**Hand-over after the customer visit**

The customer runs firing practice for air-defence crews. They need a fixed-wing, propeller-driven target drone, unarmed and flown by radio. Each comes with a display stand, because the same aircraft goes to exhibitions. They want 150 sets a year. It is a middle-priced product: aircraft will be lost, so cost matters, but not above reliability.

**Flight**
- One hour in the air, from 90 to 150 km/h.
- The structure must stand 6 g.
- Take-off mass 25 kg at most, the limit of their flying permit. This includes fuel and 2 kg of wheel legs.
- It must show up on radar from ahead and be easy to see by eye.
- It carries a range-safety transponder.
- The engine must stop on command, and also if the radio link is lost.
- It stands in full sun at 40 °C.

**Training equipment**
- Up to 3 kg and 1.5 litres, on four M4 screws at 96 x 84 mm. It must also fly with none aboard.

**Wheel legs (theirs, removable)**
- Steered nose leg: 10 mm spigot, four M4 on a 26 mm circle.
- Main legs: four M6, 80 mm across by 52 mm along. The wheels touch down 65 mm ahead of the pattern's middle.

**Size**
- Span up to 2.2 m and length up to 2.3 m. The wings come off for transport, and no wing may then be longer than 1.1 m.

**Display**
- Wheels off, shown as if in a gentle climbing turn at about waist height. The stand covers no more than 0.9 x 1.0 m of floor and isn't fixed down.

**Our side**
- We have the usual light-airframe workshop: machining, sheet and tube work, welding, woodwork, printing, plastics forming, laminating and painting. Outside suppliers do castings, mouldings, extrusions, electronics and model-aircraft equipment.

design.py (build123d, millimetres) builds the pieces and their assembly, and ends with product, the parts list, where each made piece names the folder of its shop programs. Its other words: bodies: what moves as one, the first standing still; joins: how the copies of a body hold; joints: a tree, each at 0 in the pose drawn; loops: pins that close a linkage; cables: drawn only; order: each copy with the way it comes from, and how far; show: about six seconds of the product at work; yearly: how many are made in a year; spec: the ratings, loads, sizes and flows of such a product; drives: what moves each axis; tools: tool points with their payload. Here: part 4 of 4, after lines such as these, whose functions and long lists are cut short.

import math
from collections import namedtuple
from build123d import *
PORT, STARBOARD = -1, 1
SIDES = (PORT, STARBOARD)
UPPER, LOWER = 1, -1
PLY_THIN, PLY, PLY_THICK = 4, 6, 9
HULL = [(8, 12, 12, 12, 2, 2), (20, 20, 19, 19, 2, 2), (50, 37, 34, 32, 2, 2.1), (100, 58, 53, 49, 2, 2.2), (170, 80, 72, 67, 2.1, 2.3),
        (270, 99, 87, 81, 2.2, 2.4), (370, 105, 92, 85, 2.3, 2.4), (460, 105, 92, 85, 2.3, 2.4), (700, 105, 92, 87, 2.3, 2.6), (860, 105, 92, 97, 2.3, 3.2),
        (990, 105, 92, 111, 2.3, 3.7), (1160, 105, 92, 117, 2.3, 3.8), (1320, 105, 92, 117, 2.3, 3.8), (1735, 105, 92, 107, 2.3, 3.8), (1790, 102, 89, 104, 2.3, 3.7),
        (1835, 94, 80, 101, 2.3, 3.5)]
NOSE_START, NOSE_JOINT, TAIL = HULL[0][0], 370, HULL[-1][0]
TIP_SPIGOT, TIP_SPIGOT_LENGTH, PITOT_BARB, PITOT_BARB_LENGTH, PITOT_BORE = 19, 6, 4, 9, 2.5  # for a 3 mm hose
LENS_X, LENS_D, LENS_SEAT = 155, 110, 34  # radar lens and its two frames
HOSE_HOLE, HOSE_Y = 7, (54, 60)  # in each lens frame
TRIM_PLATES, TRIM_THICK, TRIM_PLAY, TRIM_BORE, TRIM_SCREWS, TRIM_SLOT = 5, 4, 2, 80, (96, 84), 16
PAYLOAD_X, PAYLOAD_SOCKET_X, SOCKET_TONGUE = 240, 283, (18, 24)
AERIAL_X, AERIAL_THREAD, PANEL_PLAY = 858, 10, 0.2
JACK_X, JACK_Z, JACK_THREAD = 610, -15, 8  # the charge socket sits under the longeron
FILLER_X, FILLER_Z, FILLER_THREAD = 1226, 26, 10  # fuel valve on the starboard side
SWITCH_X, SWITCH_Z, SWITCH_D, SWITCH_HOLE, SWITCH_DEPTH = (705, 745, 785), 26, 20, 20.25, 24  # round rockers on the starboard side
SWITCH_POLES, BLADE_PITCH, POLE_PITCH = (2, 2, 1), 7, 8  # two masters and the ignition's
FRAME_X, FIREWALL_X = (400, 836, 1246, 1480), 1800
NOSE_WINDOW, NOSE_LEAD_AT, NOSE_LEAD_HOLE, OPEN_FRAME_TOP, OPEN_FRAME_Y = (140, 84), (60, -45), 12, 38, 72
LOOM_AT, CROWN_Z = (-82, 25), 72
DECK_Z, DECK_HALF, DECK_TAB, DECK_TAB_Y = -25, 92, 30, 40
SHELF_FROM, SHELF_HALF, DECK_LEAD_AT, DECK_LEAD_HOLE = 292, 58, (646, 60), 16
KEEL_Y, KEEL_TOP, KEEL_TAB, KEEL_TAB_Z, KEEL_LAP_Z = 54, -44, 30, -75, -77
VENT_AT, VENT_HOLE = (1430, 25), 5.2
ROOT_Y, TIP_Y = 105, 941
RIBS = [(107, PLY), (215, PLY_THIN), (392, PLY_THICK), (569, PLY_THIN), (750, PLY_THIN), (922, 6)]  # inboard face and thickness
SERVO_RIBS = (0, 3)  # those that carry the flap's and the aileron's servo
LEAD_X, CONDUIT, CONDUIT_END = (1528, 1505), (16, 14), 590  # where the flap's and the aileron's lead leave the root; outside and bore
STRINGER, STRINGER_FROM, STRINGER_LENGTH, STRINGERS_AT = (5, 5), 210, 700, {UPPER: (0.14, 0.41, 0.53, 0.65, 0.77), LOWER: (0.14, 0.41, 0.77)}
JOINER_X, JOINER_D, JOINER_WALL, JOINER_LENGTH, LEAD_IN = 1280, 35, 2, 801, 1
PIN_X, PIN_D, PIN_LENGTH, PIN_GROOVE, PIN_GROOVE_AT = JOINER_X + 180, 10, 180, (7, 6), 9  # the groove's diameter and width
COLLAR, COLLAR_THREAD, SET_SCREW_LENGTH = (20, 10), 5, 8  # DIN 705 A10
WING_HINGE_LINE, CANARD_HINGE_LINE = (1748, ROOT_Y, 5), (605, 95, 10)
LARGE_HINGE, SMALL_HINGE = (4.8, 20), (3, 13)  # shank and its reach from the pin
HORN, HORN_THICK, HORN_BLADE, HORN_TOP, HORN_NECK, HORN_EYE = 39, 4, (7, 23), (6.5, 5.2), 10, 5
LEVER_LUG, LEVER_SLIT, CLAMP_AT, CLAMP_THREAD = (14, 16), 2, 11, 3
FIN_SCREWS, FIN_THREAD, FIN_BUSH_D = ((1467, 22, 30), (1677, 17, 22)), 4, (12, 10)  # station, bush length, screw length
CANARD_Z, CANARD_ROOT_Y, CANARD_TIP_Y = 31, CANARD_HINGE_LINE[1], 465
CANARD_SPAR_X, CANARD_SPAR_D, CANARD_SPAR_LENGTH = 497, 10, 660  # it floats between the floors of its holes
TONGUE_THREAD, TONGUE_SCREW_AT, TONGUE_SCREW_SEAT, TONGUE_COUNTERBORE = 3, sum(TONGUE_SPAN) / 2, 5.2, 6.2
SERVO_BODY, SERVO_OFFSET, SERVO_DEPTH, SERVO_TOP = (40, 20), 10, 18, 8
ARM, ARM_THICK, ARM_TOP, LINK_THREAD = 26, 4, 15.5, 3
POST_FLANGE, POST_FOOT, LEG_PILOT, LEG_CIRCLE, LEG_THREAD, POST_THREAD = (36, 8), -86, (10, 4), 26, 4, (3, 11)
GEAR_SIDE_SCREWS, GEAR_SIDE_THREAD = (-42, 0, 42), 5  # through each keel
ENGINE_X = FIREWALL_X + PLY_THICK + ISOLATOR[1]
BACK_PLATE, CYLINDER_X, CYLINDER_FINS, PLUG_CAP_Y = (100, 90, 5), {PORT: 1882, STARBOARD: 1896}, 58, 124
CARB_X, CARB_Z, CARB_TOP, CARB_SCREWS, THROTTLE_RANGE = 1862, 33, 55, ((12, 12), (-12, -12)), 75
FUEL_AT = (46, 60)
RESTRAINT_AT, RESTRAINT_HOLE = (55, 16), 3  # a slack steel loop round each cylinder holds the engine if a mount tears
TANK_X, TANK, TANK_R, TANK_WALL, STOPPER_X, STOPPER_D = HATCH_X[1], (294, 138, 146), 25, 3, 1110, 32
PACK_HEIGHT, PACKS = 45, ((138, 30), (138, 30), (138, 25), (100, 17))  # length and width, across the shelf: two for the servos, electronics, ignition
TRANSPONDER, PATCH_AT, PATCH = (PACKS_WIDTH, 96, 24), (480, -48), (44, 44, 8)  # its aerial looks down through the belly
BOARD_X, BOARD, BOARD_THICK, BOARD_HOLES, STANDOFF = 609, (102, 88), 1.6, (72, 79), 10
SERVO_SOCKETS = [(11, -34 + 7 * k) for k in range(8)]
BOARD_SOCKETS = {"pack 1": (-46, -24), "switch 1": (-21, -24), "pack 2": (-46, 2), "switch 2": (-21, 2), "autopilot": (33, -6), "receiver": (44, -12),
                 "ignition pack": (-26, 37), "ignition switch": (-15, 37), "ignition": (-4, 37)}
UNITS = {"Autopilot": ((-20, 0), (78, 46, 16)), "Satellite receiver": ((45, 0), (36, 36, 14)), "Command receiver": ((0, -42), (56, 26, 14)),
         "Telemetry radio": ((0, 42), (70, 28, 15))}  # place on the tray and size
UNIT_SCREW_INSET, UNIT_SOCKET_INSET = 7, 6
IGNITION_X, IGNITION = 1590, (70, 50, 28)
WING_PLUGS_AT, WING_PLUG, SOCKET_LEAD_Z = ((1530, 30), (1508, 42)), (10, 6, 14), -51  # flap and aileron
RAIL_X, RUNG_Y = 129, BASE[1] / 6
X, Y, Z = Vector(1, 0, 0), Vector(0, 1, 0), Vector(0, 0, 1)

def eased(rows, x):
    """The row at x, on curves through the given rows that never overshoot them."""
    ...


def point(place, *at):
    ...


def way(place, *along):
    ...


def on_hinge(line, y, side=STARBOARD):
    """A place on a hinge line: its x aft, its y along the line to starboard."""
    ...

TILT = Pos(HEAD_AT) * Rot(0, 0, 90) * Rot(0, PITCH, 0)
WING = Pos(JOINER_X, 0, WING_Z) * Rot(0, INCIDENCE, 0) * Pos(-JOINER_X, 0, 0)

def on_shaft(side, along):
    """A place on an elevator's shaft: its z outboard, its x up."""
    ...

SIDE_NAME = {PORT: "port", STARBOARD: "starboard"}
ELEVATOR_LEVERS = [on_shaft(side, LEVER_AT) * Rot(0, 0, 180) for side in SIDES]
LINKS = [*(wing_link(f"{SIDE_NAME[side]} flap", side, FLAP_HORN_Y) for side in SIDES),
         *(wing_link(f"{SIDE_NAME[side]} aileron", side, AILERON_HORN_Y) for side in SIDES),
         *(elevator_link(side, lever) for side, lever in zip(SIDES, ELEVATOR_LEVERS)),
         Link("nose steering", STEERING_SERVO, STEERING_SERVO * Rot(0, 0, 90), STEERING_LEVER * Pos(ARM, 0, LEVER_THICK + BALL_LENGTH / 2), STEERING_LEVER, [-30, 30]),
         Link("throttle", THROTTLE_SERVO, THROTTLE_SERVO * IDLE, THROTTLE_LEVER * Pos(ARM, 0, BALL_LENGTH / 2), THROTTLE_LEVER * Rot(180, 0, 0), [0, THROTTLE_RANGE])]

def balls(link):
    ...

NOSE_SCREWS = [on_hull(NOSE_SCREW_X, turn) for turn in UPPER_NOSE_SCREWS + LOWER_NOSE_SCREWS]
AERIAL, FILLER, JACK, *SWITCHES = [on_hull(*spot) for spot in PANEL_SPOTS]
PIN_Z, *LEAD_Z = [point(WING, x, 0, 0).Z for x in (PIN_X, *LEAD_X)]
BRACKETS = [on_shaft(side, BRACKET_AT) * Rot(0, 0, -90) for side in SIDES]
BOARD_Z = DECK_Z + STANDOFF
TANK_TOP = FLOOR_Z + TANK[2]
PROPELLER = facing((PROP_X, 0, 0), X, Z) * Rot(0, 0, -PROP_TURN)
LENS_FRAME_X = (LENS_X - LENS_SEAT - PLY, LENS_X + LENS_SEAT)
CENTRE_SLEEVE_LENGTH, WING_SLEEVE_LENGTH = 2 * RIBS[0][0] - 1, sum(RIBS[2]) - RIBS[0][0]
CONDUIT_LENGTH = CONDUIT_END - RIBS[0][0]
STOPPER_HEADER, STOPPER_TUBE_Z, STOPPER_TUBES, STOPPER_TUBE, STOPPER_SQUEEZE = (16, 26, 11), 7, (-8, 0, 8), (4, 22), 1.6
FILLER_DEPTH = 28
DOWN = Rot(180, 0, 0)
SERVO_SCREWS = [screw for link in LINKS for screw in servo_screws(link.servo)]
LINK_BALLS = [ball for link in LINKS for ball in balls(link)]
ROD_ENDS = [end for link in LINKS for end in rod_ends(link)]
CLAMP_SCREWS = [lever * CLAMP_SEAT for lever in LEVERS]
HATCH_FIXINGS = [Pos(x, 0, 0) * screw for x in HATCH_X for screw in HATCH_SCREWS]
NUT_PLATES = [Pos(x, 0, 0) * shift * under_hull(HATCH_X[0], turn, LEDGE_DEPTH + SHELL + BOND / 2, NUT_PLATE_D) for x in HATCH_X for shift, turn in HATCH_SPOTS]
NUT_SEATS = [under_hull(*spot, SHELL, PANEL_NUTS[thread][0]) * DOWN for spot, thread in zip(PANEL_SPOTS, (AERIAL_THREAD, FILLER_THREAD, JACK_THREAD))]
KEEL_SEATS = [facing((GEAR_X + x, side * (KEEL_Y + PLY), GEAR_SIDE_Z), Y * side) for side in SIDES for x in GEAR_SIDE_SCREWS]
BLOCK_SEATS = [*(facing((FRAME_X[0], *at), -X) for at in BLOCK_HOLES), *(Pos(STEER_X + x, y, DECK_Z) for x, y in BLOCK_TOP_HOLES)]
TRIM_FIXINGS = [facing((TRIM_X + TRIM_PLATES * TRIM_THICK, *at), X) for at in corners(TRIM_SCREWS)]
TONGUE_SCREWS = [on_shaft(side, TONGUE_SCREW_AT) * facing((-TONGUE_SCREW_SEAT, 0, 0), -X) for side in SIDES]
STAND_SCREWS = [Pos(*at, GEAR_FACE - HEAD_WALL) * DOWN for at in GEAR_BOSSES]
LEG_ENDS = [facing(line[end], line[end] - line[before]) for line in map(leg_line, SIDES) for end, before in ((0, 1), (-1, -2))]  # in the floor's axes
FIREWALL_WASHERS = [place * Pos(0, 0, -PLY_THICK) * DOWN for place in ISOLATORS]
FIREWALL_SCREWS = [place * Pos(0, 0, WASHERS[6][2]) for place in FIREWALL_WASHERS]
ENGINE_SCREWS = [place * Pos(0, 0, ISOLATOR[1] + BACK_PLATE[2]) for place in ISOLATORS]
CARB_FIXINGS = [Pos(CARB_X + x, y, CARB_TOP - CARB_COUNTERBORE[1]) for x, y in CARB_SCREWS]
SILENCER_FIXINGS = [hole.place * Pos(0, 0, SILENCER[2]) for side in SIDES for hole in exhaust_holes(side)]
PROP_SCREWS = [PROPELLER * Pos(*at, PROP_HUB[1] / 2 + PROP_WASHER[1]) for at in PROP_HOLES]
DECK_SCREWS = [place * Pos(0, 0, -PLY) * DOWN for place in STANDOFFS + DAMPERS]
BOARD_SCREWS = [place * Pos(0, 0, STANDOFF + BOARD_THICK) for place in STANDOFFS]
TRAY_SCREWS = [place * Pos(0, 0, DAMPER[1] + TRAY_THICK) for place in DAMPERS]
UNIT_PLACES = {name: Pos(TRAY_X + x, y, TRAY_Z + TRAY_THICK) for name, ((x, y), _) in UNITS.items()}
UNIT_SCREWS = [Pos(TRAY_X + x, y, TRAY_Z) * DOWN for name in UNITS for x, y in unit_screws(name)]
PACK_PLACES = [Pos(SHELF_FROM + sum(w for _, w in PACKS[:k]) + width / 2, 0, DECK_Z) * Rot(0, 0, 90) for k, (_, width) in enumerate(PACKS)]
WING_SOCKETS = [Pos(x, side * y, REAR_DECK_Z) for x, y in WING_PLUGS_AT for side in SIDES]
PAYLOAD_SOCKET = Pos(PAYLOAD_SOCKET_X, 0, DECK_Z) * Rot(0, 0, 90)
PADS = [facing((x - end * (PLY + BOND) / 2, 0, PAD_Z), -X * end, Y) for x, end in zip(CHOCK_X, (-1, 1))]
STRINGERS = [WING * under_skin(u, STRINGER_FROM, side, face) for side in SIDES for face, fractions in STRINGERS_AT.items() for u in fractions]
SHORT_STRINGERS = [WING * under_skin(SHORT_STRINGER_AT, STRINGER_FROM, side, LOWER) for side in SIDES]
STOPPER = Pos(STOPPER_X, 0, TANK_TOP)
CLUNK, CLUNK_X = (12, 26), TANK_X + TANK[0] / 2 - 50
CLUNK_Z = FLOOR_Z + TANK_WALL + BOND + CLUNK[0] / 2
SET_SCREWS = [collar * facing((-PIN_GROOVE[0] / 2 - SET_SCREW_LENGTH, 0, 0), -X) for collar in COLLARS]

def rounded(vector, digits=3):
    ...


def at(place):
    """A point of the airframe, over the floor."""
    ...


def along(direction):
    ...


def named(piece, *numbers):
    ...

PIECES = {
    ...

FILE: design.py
    **{name: {"bought": size} for name, size in {
        "Stand screw": "ISO4762 M6x16", "Keel screw": f"ISO7380 M{GEAR_SIDE_THREAD}x16", "Keel washer": f"ISO7089 M{GEAR_SIDE_THREAD}", "Frame washer": "ISO7089 M4",
        "Trim screw": "ISO7045 M4x35", "Elevator screw": f"ISO7380 M{TONGUE_THREAD}x8",
        "Frame screw": "ISO7380 M4x16", "Hatch screw": "ISO7380 M4x10", "Nose screw": "ISO7380 M4x8", "Nose insert": "INSERT M4x6",
        "Front fin screw": f"ISO7380 M4x{FIN_SCREWS[0][2]}", "Rear fin screw": f"ISO7380 M4x{FIN_SCREWS[1][2]}", "Filler nut": f"ISO4035 M{FILLER_THREAD}x1",
        "Set screw": f"ISO4026 M{COLLAR_THREAD}x{SET_SCREW_LENGTH}", "Clamp screw": f"ISO4762 M{CLAMP_THREAD}x{LEVER_LUG[0]}", "Post screw": f"ISO7380 M{POST_THREAD[0]}x8",
        "Arm screw": "ISO7380 M3x8", "Servo screw": "TAPPING 2.2x9.5", "Link screw": "ISO4762 M3x12",
        "Lock nut": "ISO4032 M3", "Firewall washer": "ISO7089 M6", "Firewall screw": "ISO4762 M6x16", "Engine screw": "ISO4762 M6x10",
        "Carburettor screw": "ISO4762 M4x25", "Silencer screw": "ISO4762 M5x60", "Propeller screw": "ISO4762 M5x40", "Deck screw": "ISO7380 M3x10",
        "Board screw": "ISO7380 M3x6", "Tray screw": "ISO7380 M3x6", "Unit screw": "ISO7380 M3x8", "Aerial nut": f"ISO4035 M{AERIAL_THREAD}x0.75",
        "Socket nut": f"ISO4035 M{JACK_THREAD}x1"}.items()},
}

# What each servo moves, in the order of LINKS
HINGE_NUMBERS = [(1, 2, 3), (4, 5, 6), (7, 8, 9, 10), (11, 12, 13, 14), (1, 2, 3), (4, 5, 6)]
SURFACES = [*named("Flap", 1, 2), *named("Aileron", 1, 2), *named("Elevator", 1, 2)]
RODS = [*named("Wing pushrod", 1, 2, 3, 4), *named("Short pushrod", 1, 2, 3), "Throttle rod-1"]


def hinge_halves(k, half):
    return named(f"{'Wing' if k < 4 else 'Elevator'} hinge {half}", *HINGE_NUMBERS[k])


MOVED = [*([SURFACES[k], f"Horn-{k + 1}", *hinge_halves(k, "tongue")] for k in range(4)),
         *([SURFACES[3 + n], f"Elevator shaft-{n}", f"Lever-{n}", f"Clamp screw-{n}", f"Elevator screw-{n}", *hinge_halves(3 + n, "tongue")] for n in (1, 2)),
         ["Steering post-1", "Steering spacer-1", "Lever-3", "Clamp screw-3", "Post washer-1", "Post screw-1"], ["Throttle lever-1"]]
BODIES = {"airframe": [], "propeller": ["Crankshaft-1", "Propeller-1", "Propeller washer-1", *named("Propeller screw", 1, 2, 3, 4)]}
JOINTS = [{"name": "propeller", "type": "hinge", "on": "airframe", "moves": "propeller", "at": at(PROPELLER), "axis": along(X)}]
DRIVES = [{"joint": "propeller", "by": ["Engine-1", "Crankshaft-1"], "rated": 5.7, "peak": 6.5, "speed": 7500 * 6, "brake": False}]
LOOPS = []
SERVO_RATED, SERVO_PEAK, SERVO_SPEED = 0.8, 2.4, 400
for n, link in enumerate(LINKS, 1):
    near, far, ratio = 2 * n - 1, 2 * n, HORN / ARM if n <= len(SURFACES) else 1
    BODIES[link.name] = [*MOVED[n - 1], f"Link ball-{far}", f"Link screw-{far}"]
    BODIES[f"{link.name} servo"] = [f"Servo output-{n}", f"Servo arm-{n}", f"Arm screw-{n}", f"Link ball-{near}", f"Link screw-{near}"]
    BODIES[f"{link.name} rod"] = [RODS[n - 1], *named("Rod end", near, far), *named("Lock nut", near, far)]
    JOINTS += [{"name": link.name, "type": "hinge", "on": "airframe", "moves": link.name, "at": at(link.pivot), "axis": along(link.pivot), "range": link.range},
               {"name": f"{link.name} servo", "type": "hinge", "on": "airframe", "moves": f"{link.name} servo", "at": at(link.servo), "axis": along(link.servo)},
               {"name": f"{link.name} rod", "type": "ball", "on": link.name, "moves": f"{link.name} rod", "at": at(link.far), "axis": along(link.far)}]
    LOOPS.append({"between": [f"{link.name} rod", f"{link.name} servo"], "type": "ball", "at": at(balls(link)[0]), "axis": along(link.servo)})
    DRIVES.append({"joint": link.name, "by": [f"Servo-{n}", f"Servo output-{n}"], "rated": round(SERVO_RATED * ratio, 1), "peak": round(SERVO_PEAK * ratio, 1),
                   "speed": round(SERVO_SPEED / ratio), "brake": False})


def joined(how, firsts, seconds):
    listed = [[names] if isinstance(names, str) else names for names in (firsts, seconds)]
    return [[a, b, how] for a in listed[0] for b in listed[1]]


FRAMES = ["Nose frame-1", "Tank frame-1", "Main frame-1", "Rear frame-1", "Firewall-1"]
SHELLS, NOSE_SHELLS = ["Upper shell-1", "Lower shell-1"], ["Upper nose shell-1", "Lower nose shell-1"]
KEELS, LONGERONS, LENS_FRAMES = named("Keel", 1, 2), named("Longeron", 1, 2), ["Front lens frame-1", "Rear lens frame-1"]
PACK_NAMES, LEGS = [*named("Servo pack", 1, 2), "Electronics pack-1", "Ignition pack-1"], ["Port leg-1", "Starboard leg-1"]
RIB_NAMES = ["Root rib", "Pin rib", "Joiner rib", "Servo rib", "Outer rib", "Tip rib"]
PANEL_FITTINGS = [("Aerial socket-1", "Aerial nut-1"), ("Filler valve-1", "Filler nut-1"), ("Charge socket-1", "Socket nut-1")]
SWITCH_NAMES = [*named("Master switch", 1, 2), "Ignition switch-1"]
CHEEKS, WING_SOCKET_NAMES = ["Port cheek-1", "Starboard cheek-1"], named("Wing socket", 1, 2, 3, 4)
HATCH_NUT_NAMES, TRIM_NUT_NAMES = named("Nut plate", *range(1, len(NUT_PLATES) + 1)), named("Nut plate", *(len(NUT_PLATES) + k for k in (1, 2, 3, 4)))


def stringer_numbers(n, face):
    upper, each = len(STRINGERS_AT[UPPER]), len(STRINGERS) // 2
    return [each * (n - 1) + k + 1 for k in (range(upper) if face == UPPER else range(upper, each))]


# Thickened epoxy fills the wedges where square-cut ribs and webs meet a slope, and backs the fins' seams; it is not drawn
JOINS = [
    *joined("weld", "Base half-1", "Base half-2"), *joined("weld", named("Base rail", 1, 2), named("Middle rung", 1, 2)), *joined("weld", "Top plate-1", [*LEGS, "Head stub-1"]),
    *joined("weld", "Head beam-1", ["Head stub-1", *named("Head cap", 1, 2)]),
    *joined("weld", "Ballast bar-1", named("Base half", 1, 2) + named("Base rail", 1, 2)),
    *joined("glue", SHELLS, FRAMES + LONGERONS + CHEEKS), *joined("glue", *SHELLS), *joined("glue", LONGERONS, FRAMES[1:4]), *joined("glue", CHEEKS, "Firewall-1"),
    *joined("glue", KEELS, [*FRAMES[2:], "Rear deck-1", "Centre sleeve-1", "Gear mount-1"]), *joined("glue", "Tank floor-1", [*FRAMES[1:3], *named("Tank chock", 1, 2)]),
    *joined("glue", "Front deck-1", [*FRAMES[:2], *named("Canard saddle", 1, 2), *named("Shaft bracket", 1, 2), "Payload socket-1", "Transponder aerial-1"]),
    *joined("glue", "Shelf post-1", ["Rear deck-1", "Throttle shelf-1"]), *joined("glue", "Throttle shelf-1", "Firewall-1"),
    *joined("glue", "Rear deck-1", WING_SOCKET_NAMES), *joined("glue", "Upper shell-1", named("Hatch ledge", 1, 2, 3)),
    *([f"Hatch ledge-{k // 4 + 1}", nut, "glue"] for k, nut in enumerate(HATCH_NUT_NAMES)), *joined("glue", LENS_FRAMES[1], TRIM_NUT_NAMES),
    *joined("snap", "Upper shell-1", SWITCH_NAMES),
    # Grommets hold by their lips, and the polymer bushes are sold oversize; both are drawn at their holes' size
    *joined("press", "Tank frame-1", named("Frame grommet", 1, 2)), *joined("press", "Main frame-1", named("Frame grommet", 3, 4)),
    *joined("press", "Firewall-1", ["Firewall grommet-1", "Split grommet-1"]), *joined("press", "Steering block-1", named("Post bush", 1, 2)),
    *joined("glue", NOSE_SHELLS, ["Nose spigot-1", "Nose tip-1", *LENS_FRAMES]), *joined("glue", *NOSE_SHELLS),
    *joined("press", "Nose spigot-1", named("Nose insert", *range(1, len(NOSE_SCREWS) + 1))),  # knurled, and melted in
    *joined("glue", "Radar lens-1", LENS_FRAMES), *joined("clamp", "Lever-3", "Steering post-1"),
    *joined("press", "Tank stopper-1", "Tank-1"),  # the stopper's own screw swells it in the tank's wall
    *joined("tie", named("Tank strap", 1, 2), ["Tank-1", "Tank floor-1"]), *joined("tie", named("Pack strap", 1, 2), [*PACK_NAMES, "Transponder-1", "Front deck-1"]),
    *joined("tie", "Ignition strap-1", ["Ignition box-1", "Rear deck-1"]),
]
for n, side in enumerate(SIDES, 1):
    title = SIDE_NAME[side].title()
    skins, ribs = [f"{title} upper skin-1", f"{title} lower skin-1"], [f"{rib}-{n}" for rib in RIB_NAMES]
    fin, caps = [f"Left fin shell-{n}", f"Right fin shell-{n}"], named("Spar cap", 2 * n - 1, 2 * n)
    stringers = [named("Stringer", *stringer_numbers(n, UPPER)), [*named("Stringer", *stringer_numbers(n, LOWER)), f"Short stringer-{n}"]]
    JOINS += [*joined("weld", named("Outer rung", 2 * n - 1, 2 * n), [f"Base half-{n}", f"Base rail-{n}"]), *joined("weld", f"Base rail-{n}", [f"Base half-{n}", LEGS[n - 1]]),
              *joined("press", LEGS[n - 1], named("Leg plug", 2 * n - 1, 2 * n)),
              *joined("glue", skins, [*ribs, f"Nose strip-{n}", f"Rear web-{n}"]), *joined("glue", *skins), *joined("glue", [f"Spar-{n}", *caps], ribs),
              *joined("glue", f"Spar-{n}", caps), *joined("glue", f"Rear web-{n}", ribs[1:-1]), *joined("glue", stringers[0] + stringers[1], [ribs[1], ribs[3]]),
              *(join for skin, cap, strips in zip(skins, caps, stringers) for join in joined("glue", skin, [cap, *strips])),
              *joined("glue", f"Sleeve stop-{n}", ribs[2]), *joined("glue", f"Conduit-{n}", ribs[:4]),
              *joined("glue", f"Wing sleeve-{n}", ribs[:3]), *joined("glue", f"Incidence pin-{n}", ribs[:2]), *joined("glue", skins[1], named("Servo plate", n, n + 2)),
              *(join for k, rib in zip((n, n + 2), SERVO_RIBS) for join in joined("glue", f"Servo plate-{k}", ribs[rib])),
              *joined("glue", fin, [f"Front fin bush-{n}", f"Rear fin bush-{n}", f"Fin spar-{n}"]), *joined("glue", *fin), *joined("glue", f"Fin spar-{n}", f"Front fin bush-{n}"),
              *joined("glue", f"Rear web-{n}", hinge_halves(n - 1, "fork") + hinge_halves(n + 1, "fork")),
              *joined("glue", f"{title} canard-1", [f"Canard dowel-{n}", *hinge_halves(n + 3, "fork")]),
              *joined("glue", f"Shaft bracket-{n}", f"Shaft bush-{n}"), *joined("clamp", f"Lever-{n}", f"Elevator shaft-{n}"),
              *joined("glue", f"Keel-{n}", f"Collar-{n}"), *joined("glue", f"Canard saddle-{n}", f"Collar-{n + 2}"), *joined("glue", f"Tank chock-{n}", f"Tank pad-{n}"),
              *([f"Wing socket-{k}", f"Wing plug-{k}", "press"] for k in (n, n + 2))]  # the plugs have latches
for k, surface in enumerate(SURFACES):
    JOINS += joined("glue", surface, hinge_halves(k, "tongue") + named("Horn", k + 1) * (k < 4))


def cable(d, finish, *line):
    """Straight runs between the points, bent to a radius of 3.5 diameters."""
    line, through = [Vector(p) for p in line], []
    ways = [(b - a).normalized() for a, b in zip(line, line[1:])]
    for corner, before, after in zip(line[1:], ways, ways[1:]):
        lead = max(3.5 * d * math.tan(math.radians(before.get_angle(after)) / 2), 2)
        through += [(corner - before * lead, before), (corner + after * lead, after)]
    return {"d": d, "finish": finish, "through": [["airframe", at(p), along(w)] for p, w in [(line[0], ways[0]), *through, (line[-1], ways[-1])]]}


def on_board(socket, rise):
    """From a socket of the power board, straight up to the height rise."""
    x, y = BOARD_SOCKETS[socket] if isinstance(socket, str) else SERVO_SOCKETS[socket]
    return [(BOARD_X + x, y, BOARD_Z + BOARD_THICK), (BOARD_X + x, y, rise)]


def on_unit(name, end, rise, aside=0):
    size = UNITS[name][1]
    top = point(UNIT_PLACES[name], end * (size[0] / 2 - UNIT_SOCKET_INSET), aside, size[2] + 3)
    return [top, (top.X, top.Y, rise)]


def from_pack(k, y, z):
    """Up from a pack's top, and aft through the nose frame's window."""
    x = PACK_PLACES[k].position.X
    return [(x, y, DECK_Z + PACK_HEIGHT), (x, y, z), (FRAME_X[0] + 20, y, z)]


def charge_lead(k):
    """Outside the port saddle, to two ways of the charge socket."""
    z, pin = 4 + 2 * k, point(JACK, -3, 2 * (k % 2) - 1, -10 - 2 * (k // 2))
    return cable(2, "red rubber", *from_pack(k, -48 + 2 * k, 30), (462, -82, z), (560, -82, z), pin - X * 20, pin)


def through_deck(side, rise, aside=0):
    """From under the front deck, up beside the board."""
    return [(DECK_LEAD_AT[0] + aside, side * DECK_LEAD_AT[1], z) for z in (-52, rise)]


def to_servo(link, reach=12):
    return [point(link.servo, SERVO_OFFSET + SERVO_BODY[0] / 2 + out, 0, -11) for out in (reach, 0)]


def to_switch(k, pole, end):
    """To the front (-1) or rear (1) blade of a switch's pole; the poles count from the top."""
    x, y = end * BLADE_PITCH / 2, (pole - (SWITCH_POLES[k] - 1) / 2) * POLE_PITCH
    return [point(SWITCHES[k], x, y, -SWITCH_DEPTH - out) for out in (22, 0)]


def switch_leads(k, socket, d, rise, apart):
    """Out from the power board to one blade of a switch's first pole, and back from the other."""
    return [cable(d, "red rubber", *(Vector(p) + apart * end / 2 for p in on_board(socket, rise)), (SWITCH_X[k] - 25, 24 - end * d, rise), *to_switch(k, 0, end))
            for end in (-1, 1)]


def loom(k):
    """Through the port grommets of both tank frames: six leads round a seventh."""
    aside = (Y * 3.4 * (k < 6)).rotate(Axis.X, 60 * k)
    return [Vector(x, *LOOM_AT) + aside for x in (FRAME_X[1] - 28, FRAME_X[2] + 40)]


def socket_lead(k):
    """From the power board to a wing servo's socket."""
    (x, y, _), rise = WING_SOCKETS[k].position, 30 + 3 * k
    return cable(3, "black rubber", *on_board(k, rise), (780, -60, rise), *loom(k), (1400, y, SOCKET_LEAD_Z), (x - WING_PLUG[0] / 2, y, SOCKET_LEAD_Z))


def wing_lead(k):
    """From a wing servo's plug to the servo; the aileron's runs in the conduit."""
    side, aileron, top = SIDES[k % 2], k // 2, point(WING_SOCKETS[k], 0, 0, 2 + WING_PLUG[2])
    x, beside, (bend, case) = LEAD_X[aileron], side * (KEEL_Y + PLY + 14), to_servo(LINKS[k], 14)
    inside = point(WING, x, side * (CONDUIT_END + 8 if aileron else sum(RIBS[0]) + 14), 0)
    return cable(3, "black rubber", top, top + Z * 14, (x, beside, top.Z + 14), (x, beside, LEAD_Z[aileron]), inside, bend - Y * side * 22, bend, case)


GAP_X = ENGINE_X - 5  # between firewall and back plate


def ht_lead(side):
    """Through the split grommet, out between the engine's mounts, and over the cylinder to its plug cap."""
    box, cap = IGNITION_X + IGNITION[0] / 2, (CYLINDER_X[side], side * PLUG_CAP_Y)
    return cable(5, "black rubber", (box, side * 8, -22), (box + 45, side * 8, -22), (1760, side * 2.7, 1), (GAP_X, side * 2.7, 1), (GAP_X, side * 84, 1),
                 (TAIL + 6, side * 110, 22), (cap[0] - 29, cap[1], 44), (*cap, 44), (*cap, 22))


def restraint(side):
    """A loop of steel rope through the firewall and round a cylinder's neck."""
    (y, z), x, r = RESTRAINT_AT, CYLINDER_X[side], 25
    half = [(FIREWALL_X - 9, y, 0), (FIREWALL_X - 9, y, z), (TAIL + 4, y, z), (x - r - 7, 43, r), (x + r / 2, 43, r), (x + r, 43, r / 2)]
    return cable(2, "steel", *((a, side * b, c) for a, b, c in half), *((a, side * b, -c) for a, b, c in half[::-1]))


HOSE_Z, HOSE_FROM = TANK_TOP + STOPPER_TUBE_Z, STOPPER_X + STOPPER_TUBE[1]
LEAD_Y, UNDER_SHELF = NOSE_LEAD_AT
XT30_PITCH, XH_PITCH = 5, 2.5  # between the pins of the board's sockets
CABLES = [
    cable(4, "red rubber", *from_pack(0, -8, 42), *on_board("pack 1", 42)[::-1]),
    cable(4, "red rubber", *from_pack(1, 2, 42), *on_board("pack 2", 42)[::-1]),
    cable(3, "red rubber", *from_pack(3, 38, 42), *on_board("ignition pack", 42)[::-1]),
    cable(3, "red rubber", *from_pack(2, 44, 46), (660, 40, 46), *to_switch(0, 1, -1)),
    cable(3, "red rubber", *on_unit("Autopilot", 1, 34, 4), *to_switch(0, 1, 1)),
    cable(3, "red rubber", *to_switch(0, 1, -1)[::-1], *to_switch(1, 1, -1)),
    cable(3, "red rubber", point(PAYLOAD_SOCKET, 0, 0, -WING_PLUG[2]), (PAYLOAD_SOCKET_X, 0, -52), (PAYLOAD_SOCKET_X, LEAD_Y, -52), (380, LEAD_Y, UNDER_SHELF),
          (430, LEAD_Y, UNDER_SHELF), *through_deck(STARBOARD, 38, 4), (720, 30, 38), *to_switch(1, 1, 1)),
    *switch_leads(0, "switch 1", 3, 50, -Y * XT30_PITCH), *switch_leads(1, "switch 2", 3, 54, -Y * XT30_PITCH),
    *switch_leads(2, "ignition switch", 1.6, 58, X * XH_PITCH),
    *map(charge_lead, range(len(PACKS))),
    cable(2, "grey rubber", *on_board("receiver", 18), *on_unit("Command receiver", -1, 18, -4)[::-1]),
    cable(4, "grey rubber", *on_board("autopilot", 28), *on_unit("Autopilot", -1, 28, -3)[::-1]),
    cable(2.5, "grey rubber", *on_unit("Autopilot", 1, 20), *on_unit("Satellite receiver", -1, 20)[::-1]),
    cable(3, "grey rubber", *on_unit("Autopilot", 1, 22, -4), *on_unit("Command receiver", -1, 22)[::-1]),
    cable(3, "grey rubber", *on_unit("Autopilot", 1, 24, 2), *on_unit("Telemetry radio", -1, 24)[::-1]),
    cable(3, "grey rubber", (350, -TRANSPONDER[1] / 2, UNDER_SHELF - 2), (350, -LEAD_Y, UNDER_SHELF - 2), (430, -LEAD_Y, UNDER_SHELF - 2), *through_deck(PORT, 22, 4),
          *on_unit("Autopilot", -1, 22, -5)[::-1]),
    cable(2.5, "black rubber", (370, -TRANSPONDER[1] / 2, UNDER_SHELF + 2), (370, -LEAD_Y, UNDER_SHELF + 2), (420, -LEAD_Y, UNDER_SHELF + 2),
          *((PATCH_AT[0] - PATCH[0] / 2 - out, PATCH_AT[1], DECK_Z - PLY - PATCH[2] / 2) for out in (12, 0))),
    cable(2.5, "black rubber", *on_unit("Command receiver", 1, 40), (815, 0, CROWN_Z - 5), (AERIAL_X, 0, CROWN_Z - 5), point(AERIAL, 0, 0, -12)),
    *(cable(3, "black rubber", *to_servo(LINKS[k], 22)[::-1], *through_deck(side, rise, aside), *on_board(k, rise)[::-1])
      for k, side, rise, aside in ((4, PORT, 16, -4), (5, STARBOARD, 16, -4), (6, STARBOARD, 20, 0))),
    *map(socket_lead, range(4)),
    cable(3, "black rubber", *on_board(7, 42), (770, -55, 42), *loom(4), (1400, -50, 20), (1720, -42, 20), *to_servo(LINKS[7], 22)),
    cable(3, "red rubber", *on_board("ignition", 56), (760, -48, 56), *loom(5), (1400, -30, -10), (1520, 0, -26), (IGNITION_X - IGNITION[0] / 2, 0, -26)),
    cable(3, "grey rubber", *on_unit("Autopilot", 1, 36, -2), (780, -56, 36), *loom(6), (1400, -38, -4), (1520, -10, -22), (IGNITION_X - IGNITION[0] / 2, -10, -22)),
    *map(wing_lead, range(4)), *map(ht_lead, SIDES), *map(restraint, SIDES),
    cable(2, "grey rubber", (IGNITION_X + IGNITION[0] / 2, 0, -18), (1665, 0, -18), (1760, 0, -4), (GAP_X - 3, 0, -4), (GAP_X - 3, 0, -52), (1955, 0, -52), (1955, 0, -19)),
    cable(5, "clear", (NOSE_START + TIP_SPIGOT_LENGTH + PITOT_BARB_LENGTH, 0, 0), (42, 0, 0), (LENS_FRAME_X[0] - 8, HOSE_Y[0] - 1, 0), (LENS_X, HOSE_Y[1], 0),
          (230, HOSE_Y[1], 0), (280, HOSE_Y[1], 30), (430, HOSE_Y[1], 30), (470, 44, 16), (600, 44, 16), (650, 8, 32), *on_unit("Autopilot", -1, 32, 3)[::-1]),
    cable(5, "yellow rubber", (HOSE_FROM, STOPPER_TUBES[1], HOSE_Z), (1180, STOPPER_TUBES[1], HOSE_Z), (1225, 2.8, CROWN_Z), (1290, 2.8, CROWN_Z), (1400, 62, 20),
          (1640, 62, 20), (1750, *FUEL_AT), (TAIL, *FUEL_AT), (CARB_X, 48, CARB_Z + 11), (CARB_X, 26, CARB_Z + 11)),
    cable(5, "yellow rubber", (HOSE_FROM, STOPPER_TUBES[0], HOSE_Z), (1180, STOPPER_TUBES[0], HOSE_Z), (1225, -2.8, CROWN_Z), (1290, -2.8, CROWN_Z), (*VENT_AT, 20),
          (*VENT_AT, -eased(HULL, VENT_AT[0])[2])),
    cable(5, "yellow rubber", (HOSE_FROM, STOPPER_TUBES[2], HOSE_Z), (1180, STOPPER_TUBES[2], HOSE_Z), (FILLER_X, 24, CROWN_Z), point(FILLER, 0, 0, -FILLER_DEPTH - 40),
          point(FILLER, 0, 0, -FILLER_DEPTH)),
    cable(5, "yellow rubber", point(STOPPER, 0, 0, -12), (STOPPER_X, 0, CLUNK_Z), (CLUNK_X, 0, CLUNK_Z)),
]


def put(names, direction=None, travel=None, **more):
    step = {"put": [names] if isinstance(names, str) else list(names), **more}
    return step if direction is None else {**step, "from": along(direction), "travel": travel}


def led(name, *moves):
    """A step with several straight moves, from the piece's place outward."""
    return {"put": [name], "path": [along(move) for move in moves]}


def set_down(names, direction, travel):
    """A step of the stand, whose directions are the floor's."""
    return {"put": [names] if isinstance(names, str) else names, "from": rounded(direction, 6), "travel": travel}


def driven(piece, places, numbers=None, travel=30):
    """Each copy along its own axis; those that point the same way share a step."""
    ways = {}
    for k in numbers or range(1, len(places) + 1):
        ways.setdefault(tuple(along(places[k - 1])), []).append(f"{piece}-{k}")
    return [{"put": names, "from": list(direction), "travel": travel} for direction, names in ways.items()]


def group(name, *parts):
    return {"group": name, "steps": list(parts)}


def rod_group(n):
    link, ends = LINKS[n - 1], (2 * n - 1, 2 * n)
    outward = {k: way(ROD_ENDS[k - 1], -1, 0, 0) for k in ends}
    return group(f"{link.name} rod", put(RODS[n - 1]), *(put(f"Lock nut-{k}", outward[k], 15) for k in ends),
                 *(put([f"Rod end-{k}", f"Link ball-{k}"], outward[k], 15) for k in ends))


def fit_servo(n):
    servo = LINKS[n - 1].servo
    return [put([f"Servo-{n}", f"Servo output-{n}"], servo, 30), *driven("Servo screw", SERVO_SCREWS, range(4 * n - 3, 4 * n + 1), 15),
            put(f"Servo arm-{n}", servo, 15), put(f"Arm screw-{n}", servo, 15)]


def fit_rod(n):
    return [put(f"@{LINKS[n - 1].name} rod", LINKS[n - 1].servo if n > 4 else way(WING, 0, 0, -1), 20), *driven("Link screw", LINK_BALLS, (2 * n - 1, 2 * n), 15)]


def surface_group(k, aft):
    horn = [put(f"Horn-{k + 1}", way(WING, 0, 0, -1), 25)] if k < 4 else []
    return group(LINKS[k].name, put(SURFACES[k]), *horn, *(put(halves, -aft, 25) for halves in zip(hinge_halves(k, "fork"), hinge_halves(k, "tongue"))))


def wing_groups(n, side):
    title, out, up = SIDE_NAME[side].title(), Y * side, way(WING, 0, 0, 1)
    aft = way(WING * on_hinge(WING_HINGE_LINE, ROOT_Y, side), 1, 0, 0)
    return [surface_group(n - 1, aft), surface_group(n + 1, aft),
            group(f"{title} fin", put(f"Left fin shell-{n}"), put(f"Fin spar-{n}", Y, 20), put(f"Right fin shell-{n}", Y, 20), put([f"Front fin bush-{n}", f"Rear fin bush-{n}"], -out, 30)),
            group(f"{title} wing", put(f"Spar-{n}"), put([f"{rib}-{n}" for rib in RIB_NAMES[1:-1]], up, 70), put(f"Root rib-{n}", -out, 20), put(f"Tip rib-{n}", out, 20),
                  put(f"Rear web-{n}", up, 50), put(f"Wing sleeve-{n}", -out, WING_SLEEVE_LENGTH + 10), put(f"Sleeve stop-{n}", up, 60), put(f"Incidence pin-{n}", -out, PIN_LENGTH),
                  put(f"Spar cap-{2 * n}", -up, 30), *driven("Stringer", STRINGERS, stringer_numbers(n, LOWER)), *driven("Short stringer", SHORT_STRINGERS, [n]),
                  put(f"{title} lower skin-1", -up, 60), put([*named("Servo plate", n, n + 2), f"Nose strip-{n}"], up, 70), put(f"Conduit-{n}", -out, CONDUIT_LENGTH + 10),
                  put(f"Spar cap-{2 * n - 1}", up, 50), *driven("Stringer", STRINGERS, stringer_numbers(n, UPPER)), put(f"{title} upper skin-1", up, 70),
                  *(led(f"@{LINKS[k].name}", aft * (LARGE_HINGE[1] + 1), way(WING, 70, 0, 0)) for k in (n - 1, n + 1)),
                  *fit_servo(n), *fit_rod(n), *fit_servo(n + 2), *fit_rod(n + 2),
                  put(f"@{title} fin", out, 30), put([f"Front fin screw-{n}", f"Rear fin screw-{n}"], out, 30))]


def canard_groups(n, side):
    title, aft = SIDE_NAME[side].title(), way(on_hinge(CANARD_HINGE_LINE, CANARD_ROOT_Y, side), 1, 0, 0)
    lever, far = ELEVATOR_LEVERS[n - 1], 2 * (n + 4)
    return [surface_group(n + 3, aft),
            group(f"{title} foreplane", put(f"{title} canard-1"), put(f"Canard dowel-{n}", -Y * side, 50), led(f"@{LINKS[n + 3].name}", aft * SMALL_HINGE[1], X * 60)),
            group(f"{title} lever", put(f"Lever-{n}"), put(f"@{LINKS[n + 3].name} rod", way(lever, 0, 0, -1), 20), *driven("Link screw", LINK_BALLS, [far], 15))]


def fit_elevator_drive(n, side):
    return [*fit_servo(n + 4), put(f"@{SIDE_NAME[side].title()} lever", Z, 120), *driven("Link screw", LINK_BALLS, [2 * n + 7], 15),
            put(f"Elevator shaft-{n}", on_shaft(side, 0), 80), *driven("Clamp screw", CLAMP_SCREWS, [n], 15), led(f"Collar-{n + 2}", -Y * side * 15, Z * 80)]

def fit_panel(k, travel):
    (fitting, nut), seat = PANEL_FITTINGS[k], NUT_SEATS[k]
    return [put(fitting, seat * DOWN, 30), put(nut, seat, travel)]


TILT_UP = way(TILT, 0, 0, 1)
ORDER = [
    *(rod_group(n) for n in range(1, len(LINKS) + 1)),
    *(group(f"base side {n}", put(f"Base half-{n}"), set_down(named("Outer rung", 2 * n - 1, 2 * n), X * side, 40), set_down(f"Base rail-{n}", X * side, RAIL_X + 20))
      for n, side in enumerate(SIDES, 1)),
    group("head", put("Head beam-1"), put("Head cap-1", -Y, 20), put("Head cap-2", Y, 20), set_down("Head stub-1", -TILT_UP, 30), set_down("Top plate-1", -TILT_UP, 30)),
    group("deck", put("Front deck-1"), put(named("Canard saddle", 1, 2) + named("Shaft bracket", 1, 2), Z, 20),
          *(put(f"Shaft bush-{n}", way(place, 0, 0, -1), 15) for n, place in enumerate(BRACKETS, 1)),
          put(named("Standoff", 1, 2, 3, 4) + named("Damper", 1, 2, 3, 4), Z, 20), *driven("Deck screw", DECK_SCREWS), put("Transponder aerial-1", -Z, 20)),
    group("nose gear frame", put("Steering block-1"), put("Post bush-2", -Z, 20), put("Nose frame-1", -X, 20),
          *driven("Frame washer", BLOCK_SEATS, (1, 2, 3, 4)), *driven("Frame screw", BLOCK_SEATS, (1, 2, 3, 4))),
    group("firewall", put("Firewall-1"), put("Firewall grommet-1", X, 20), put(named("Engine isolator", 1, 2, 3, 4), X, 20),
          *driven("Firewall washer", FIREWALL_WASHERS), *driven("Firewall screw", FIREWALL_SCREWS)),
    group("top", put("Upper shell-1"), put(named("Hatch ledge", 1, 2, 3), -Z, 100), put(HATCH_NUT_NAMES, -Z, 100),
          *(put(name, place, 30) for name, place in zip(SWITCH_NAMES, SWITCHES)), *fit_panel(0, 20), *fit_panel(1, 30)),
    group("fuselage", put("Gear mount-1"), put("Keel-1", -Y, 20), put("Keel-2", Y, 20), *driven("Keel washer", KEEL_SEATS), *driven("Keel screw", KEEL_SEATS),
          put("Collar-1", Y, 20), put("Collar-2", -Y, 20),
          put("Rear frame-1", -Z, 170), put("Rear deck-1", Z, 20), put(WING_SOCKET_NAMES, Z, 20), put("Shelf post-1", Z, 20), put("Throttle shelf-1", Z, 20),
          put("@firewall", X, 30), put("Main frame-1", -X, 20), put("Tank floor-1", -X, 20), put(named("Tank chock", 1, 2), Z, 20), *driven("Tank pad", PADS),
          put("Tank frame-1", -X, 20), put(named("Frame grommet", 1, 2, 3, 4), X, 20),
          put("@deck", -X, 20), put("@nose gear frame", -X, 220), *driven("Frame washer", BLOCK_SEATS, (5, 6)), *driven("Frame screw", BLOCK_SEATS, (5, 6)),
          put("Longeron-1", -Y, 20), put("Longeron-2", Y, 20), put(CHEEKS[0], -Y, 50), put(CHEEKS[1], Y, 50),
          put("Post bush-1", Z, 30), put("Steering post-1", -Z, 80), put("Steering spacer-1", Z, 40), put("Lever-3", Z, 20), put("Post washer-1", Z, 15),
          put("Post screw-1", Z, 15), *driven("Clamp screw", CLAMP_SCREWS, [3], 15), *fit_servo(7), *fit_rod(7),
          put("Lower shell-1", -Z, 130), *fit_panel(2, 15), put("Centre sleeve-1", Y, CENTRE_SLEEVE_LENGTH + 10), put("@top", Z, 110)),
    group("tray", put("Tray-1"), put([f"{name}-1" for name in UNITS], Z, 20), *driven("Unit screw", UNIT_SCREWS)),
    group("tank", put("Tank-1"), led("Fuel filter-1", Z * 5, X * (STOPPER_X - CLUNK_X - CLUNK[1] / 2), Z * TANK[2]), put("Tank stopper-1", Z, 30)),
    group("trim frame", put("Rear lens frame-1"), put(TRIM_NUT_NAMES, -X, 15)),
    group("nose", put("Front lens frame-1"), put("Radar lens-1", X, 60), put("@trim frame", X, 60), put("Lower nose shell-1", -Z, 100), put("Nose spigot-1", Z, 110),
          put("Upper nose shell-1", Z, 100), put("Nose tip-1", -X, 30), *driven("Nose insert", NOSE_SCREWS),
          *(put(f"Trim plate-{k + 1}", X, 200) for k in range(TRIM_PLATES)), *driven("Trim screw", TRIM_FIXINGS, travel=40)),
    *(step for n, side in enumerate(SIDES, 1) for step in wing_groups(n, side) + canard_groups(n, side)),

    put("@base side 1"), set_down(named("Middle rung", 1, 2), -X, 30), set_down("@base side 2", -X, 30), set_down("Ballast bar-1", Z, 30), set_down(LEGS, Z, 30), set_down("@head", TILT_UP, 30),
    *(set_down(f"Leg plug-{k}", way(end, 0, 0, 1), 20) for k, end in enumerate(LEG_ENDS, 1)),
    put("@fuselage", Z, 40), *driven("Stand screw", STAND_SCREWS, travel=50),
    *fit_elevator_drive(1, PORT), *fit_elevator_drive(2, STARBOARD), put("Canard spar-1", Y, CANARD_SPAR_LENGTH),
    put("Power board-1", Z, 130), *driven("Board screw", BOARD_SCREWS), put("@tray", Z, 130), *driven("Tray screw", TRAY_SCREWS),
    put("@tank", Z, 190), put(named("Tank strap", 1, 2), in_place="tied"), put("Ignition box-1", Z, 150), put("Ignition strap-1", in_place="tied"), *fit_servo(8),
    put("Split grommet-1", X, 40), put(["Engine-1", "Crankshaft-1"], X, 40), *driven("Engine screw", ENGINE_SCREWS, travel=100), put(["Carburettor-1", "Throttle lever-1"], Z, 60),
    *driven("Carburettor screw", CARB_FIXINGS, travel=40), put("@throttle rod", X, 260), *driven("Link screw", LINK_BALLS, (15, 16), 15),
    put(named("Silencer", 1, 2), -Z, 40), *driven("Silencer screw", SILENCER_FIXINGS, travel=70),
    put("Propeller-1", X, 40), put("Propeller washer-1", X, 20), *driven("Propeller screw", PROP_SCREWS, travel=50),
    put("Joiner-1", Y, JOINER_LENGTH), put("@Port wing", -Y, JOINER_LENGTH / 2), put("@Starboard wing", Y, JOINER_LENGTH / 2),
    put(named("Wing plug", 1, 2, 3, 4), Z, 140), put("@Port foreplane", -Y, 280), put("@Starboard foreplane", Y, 280), *driven("Set screw", SET_SCREWS, travel=15),
    *driven("Elevator screw", TONGUE_SCREWS, travel=15),
    *(put(name, -X, 160) for name in [*PACK_NAMES[::-1], "Transponder-1"]), put(named("Pack strap", 1, 2), in_place="tied"), put("Payload socket-1", Z, 20),
    put("@nose", -X, 200), *driven("Nose screw", NOSE_SCREWS), put(named("Hatch", 1, 2, 3), Z, 40), *driven("Hatch screw", HATCH_FIXINGS),
]


def controls(turns, throttle=0, pitch=0, roll=0, flaps=0, steer=0):
    return {"propeller": 360 * turns, "throttle": throttle, "port elevator": pitch, "starboard elevator": pitch, "port aileron": roll, "starboard aileron": -roll,
            "port flap": flaps, "starboard flap": flaps, "nose steering": steer}


product = {
    "name": "Canard target drone on its display stand",
    "yearly": 150,
    "pieces": PIECES,
    "bodies": BODIES,
    "joins": JOINS,
    "joints": JOINTS,
    "loops": LOOPS,
    "drives": DRIVES,
    "tools": [{"on": "Rear lens frame-1", "at": at((PAYLOAD_X, 0, 0)), "payload_kg": 3}],
    # As exhibited: the three wheel legs and the whip aerial are off. Their mounts stay, and the stand is bolted to that of the main gear.
    # The autopilot mixes flaps and ailerons into pitch: at 90 km/h it trims with 7 degrees of elevator and half as much reflex.
    # Screws in metal threads are set with locking compound, leads and hoses are tied every 150 mm, and hoses are wired to their tubes
    # It is fuelled and charged from outside; the nose comes off only to change the payload. Grommets in the tank bay's frames are sealed round their leads.
    # Rails and what they feed
    # Servo rail: two 6.6 V 6 Ah packs, each by its own 30 A plug, 20 A fuse and 20 A master switch to the power board. Eight servos draw 9.6 A running,
    #   for 75 minutes, and 24 A stalled; one pack alone carries the running load. Each servo has a 3 A resettable fuse, and a lead and plug of its own for
    #   supply and pulse. The position sensors are inside the servos. A divider gives the autopilot the rail's voltage.
    # Electronics rail: 11.1 V pack with its 5 A fuse, by the first master switch's second pole to the autopilot (1.3 A in all), which feeds receiver,
    #   radio, satellite receiver and transponder, and by the other switch's second pole to the payload socket (2 A).
    # Ignition rail: 6.6 V pack, by a 3 A fuse, the ignition switch and the board's normally open stop relay to the ignition box (0.9 A). The board's
    #   watchdog holds the relay only while the autopilot's heartbeat keeps coming and the command receiver holds its own run line high, so a stop
    #   command, a lost link, a hung autopilot or a dead rail drops it. The Hall sensor feeds the box, and a lead takes the speed to the autopilot.
    # Charging: each of the four packs has its own two ways of the outside socket, 1.5 A.
    "cables": CABLES,
    "order": ORDER,
    "show": [
        {"move": controls(1, throttle=20, steer=28), "seconds": 0.9, "steady": True},
        {"move": controls(3, throttle=45, steer=-28), "seconds": 1, "steady": True},
        {"move": controls(6, throttle=75, pitch=20, flaps=-20), "seconds": 1, "steady": True},
        {"move": controls(9, throttle=75, pitch=6, roll=20), "seconds": 1, "steady": True},
        {"move": controls(12, throttle=60, pitch=6, roll=-20), "seconds": 1, "steady": True},
        {"move": controls(14, throttle=20, pitch=-15, flaps=12), "seconds": 0.9, "steady": True},
        {"move": controls(15), "seconds": 0.7, "steady": True}],
    "spec": {
        "grams": 44000,  # estimate: the airframe's 21 kg, without wheel legs and fuel, plus the stand's 23 kg
        "volts": 6.6, "run_hours": 1,
    },
}
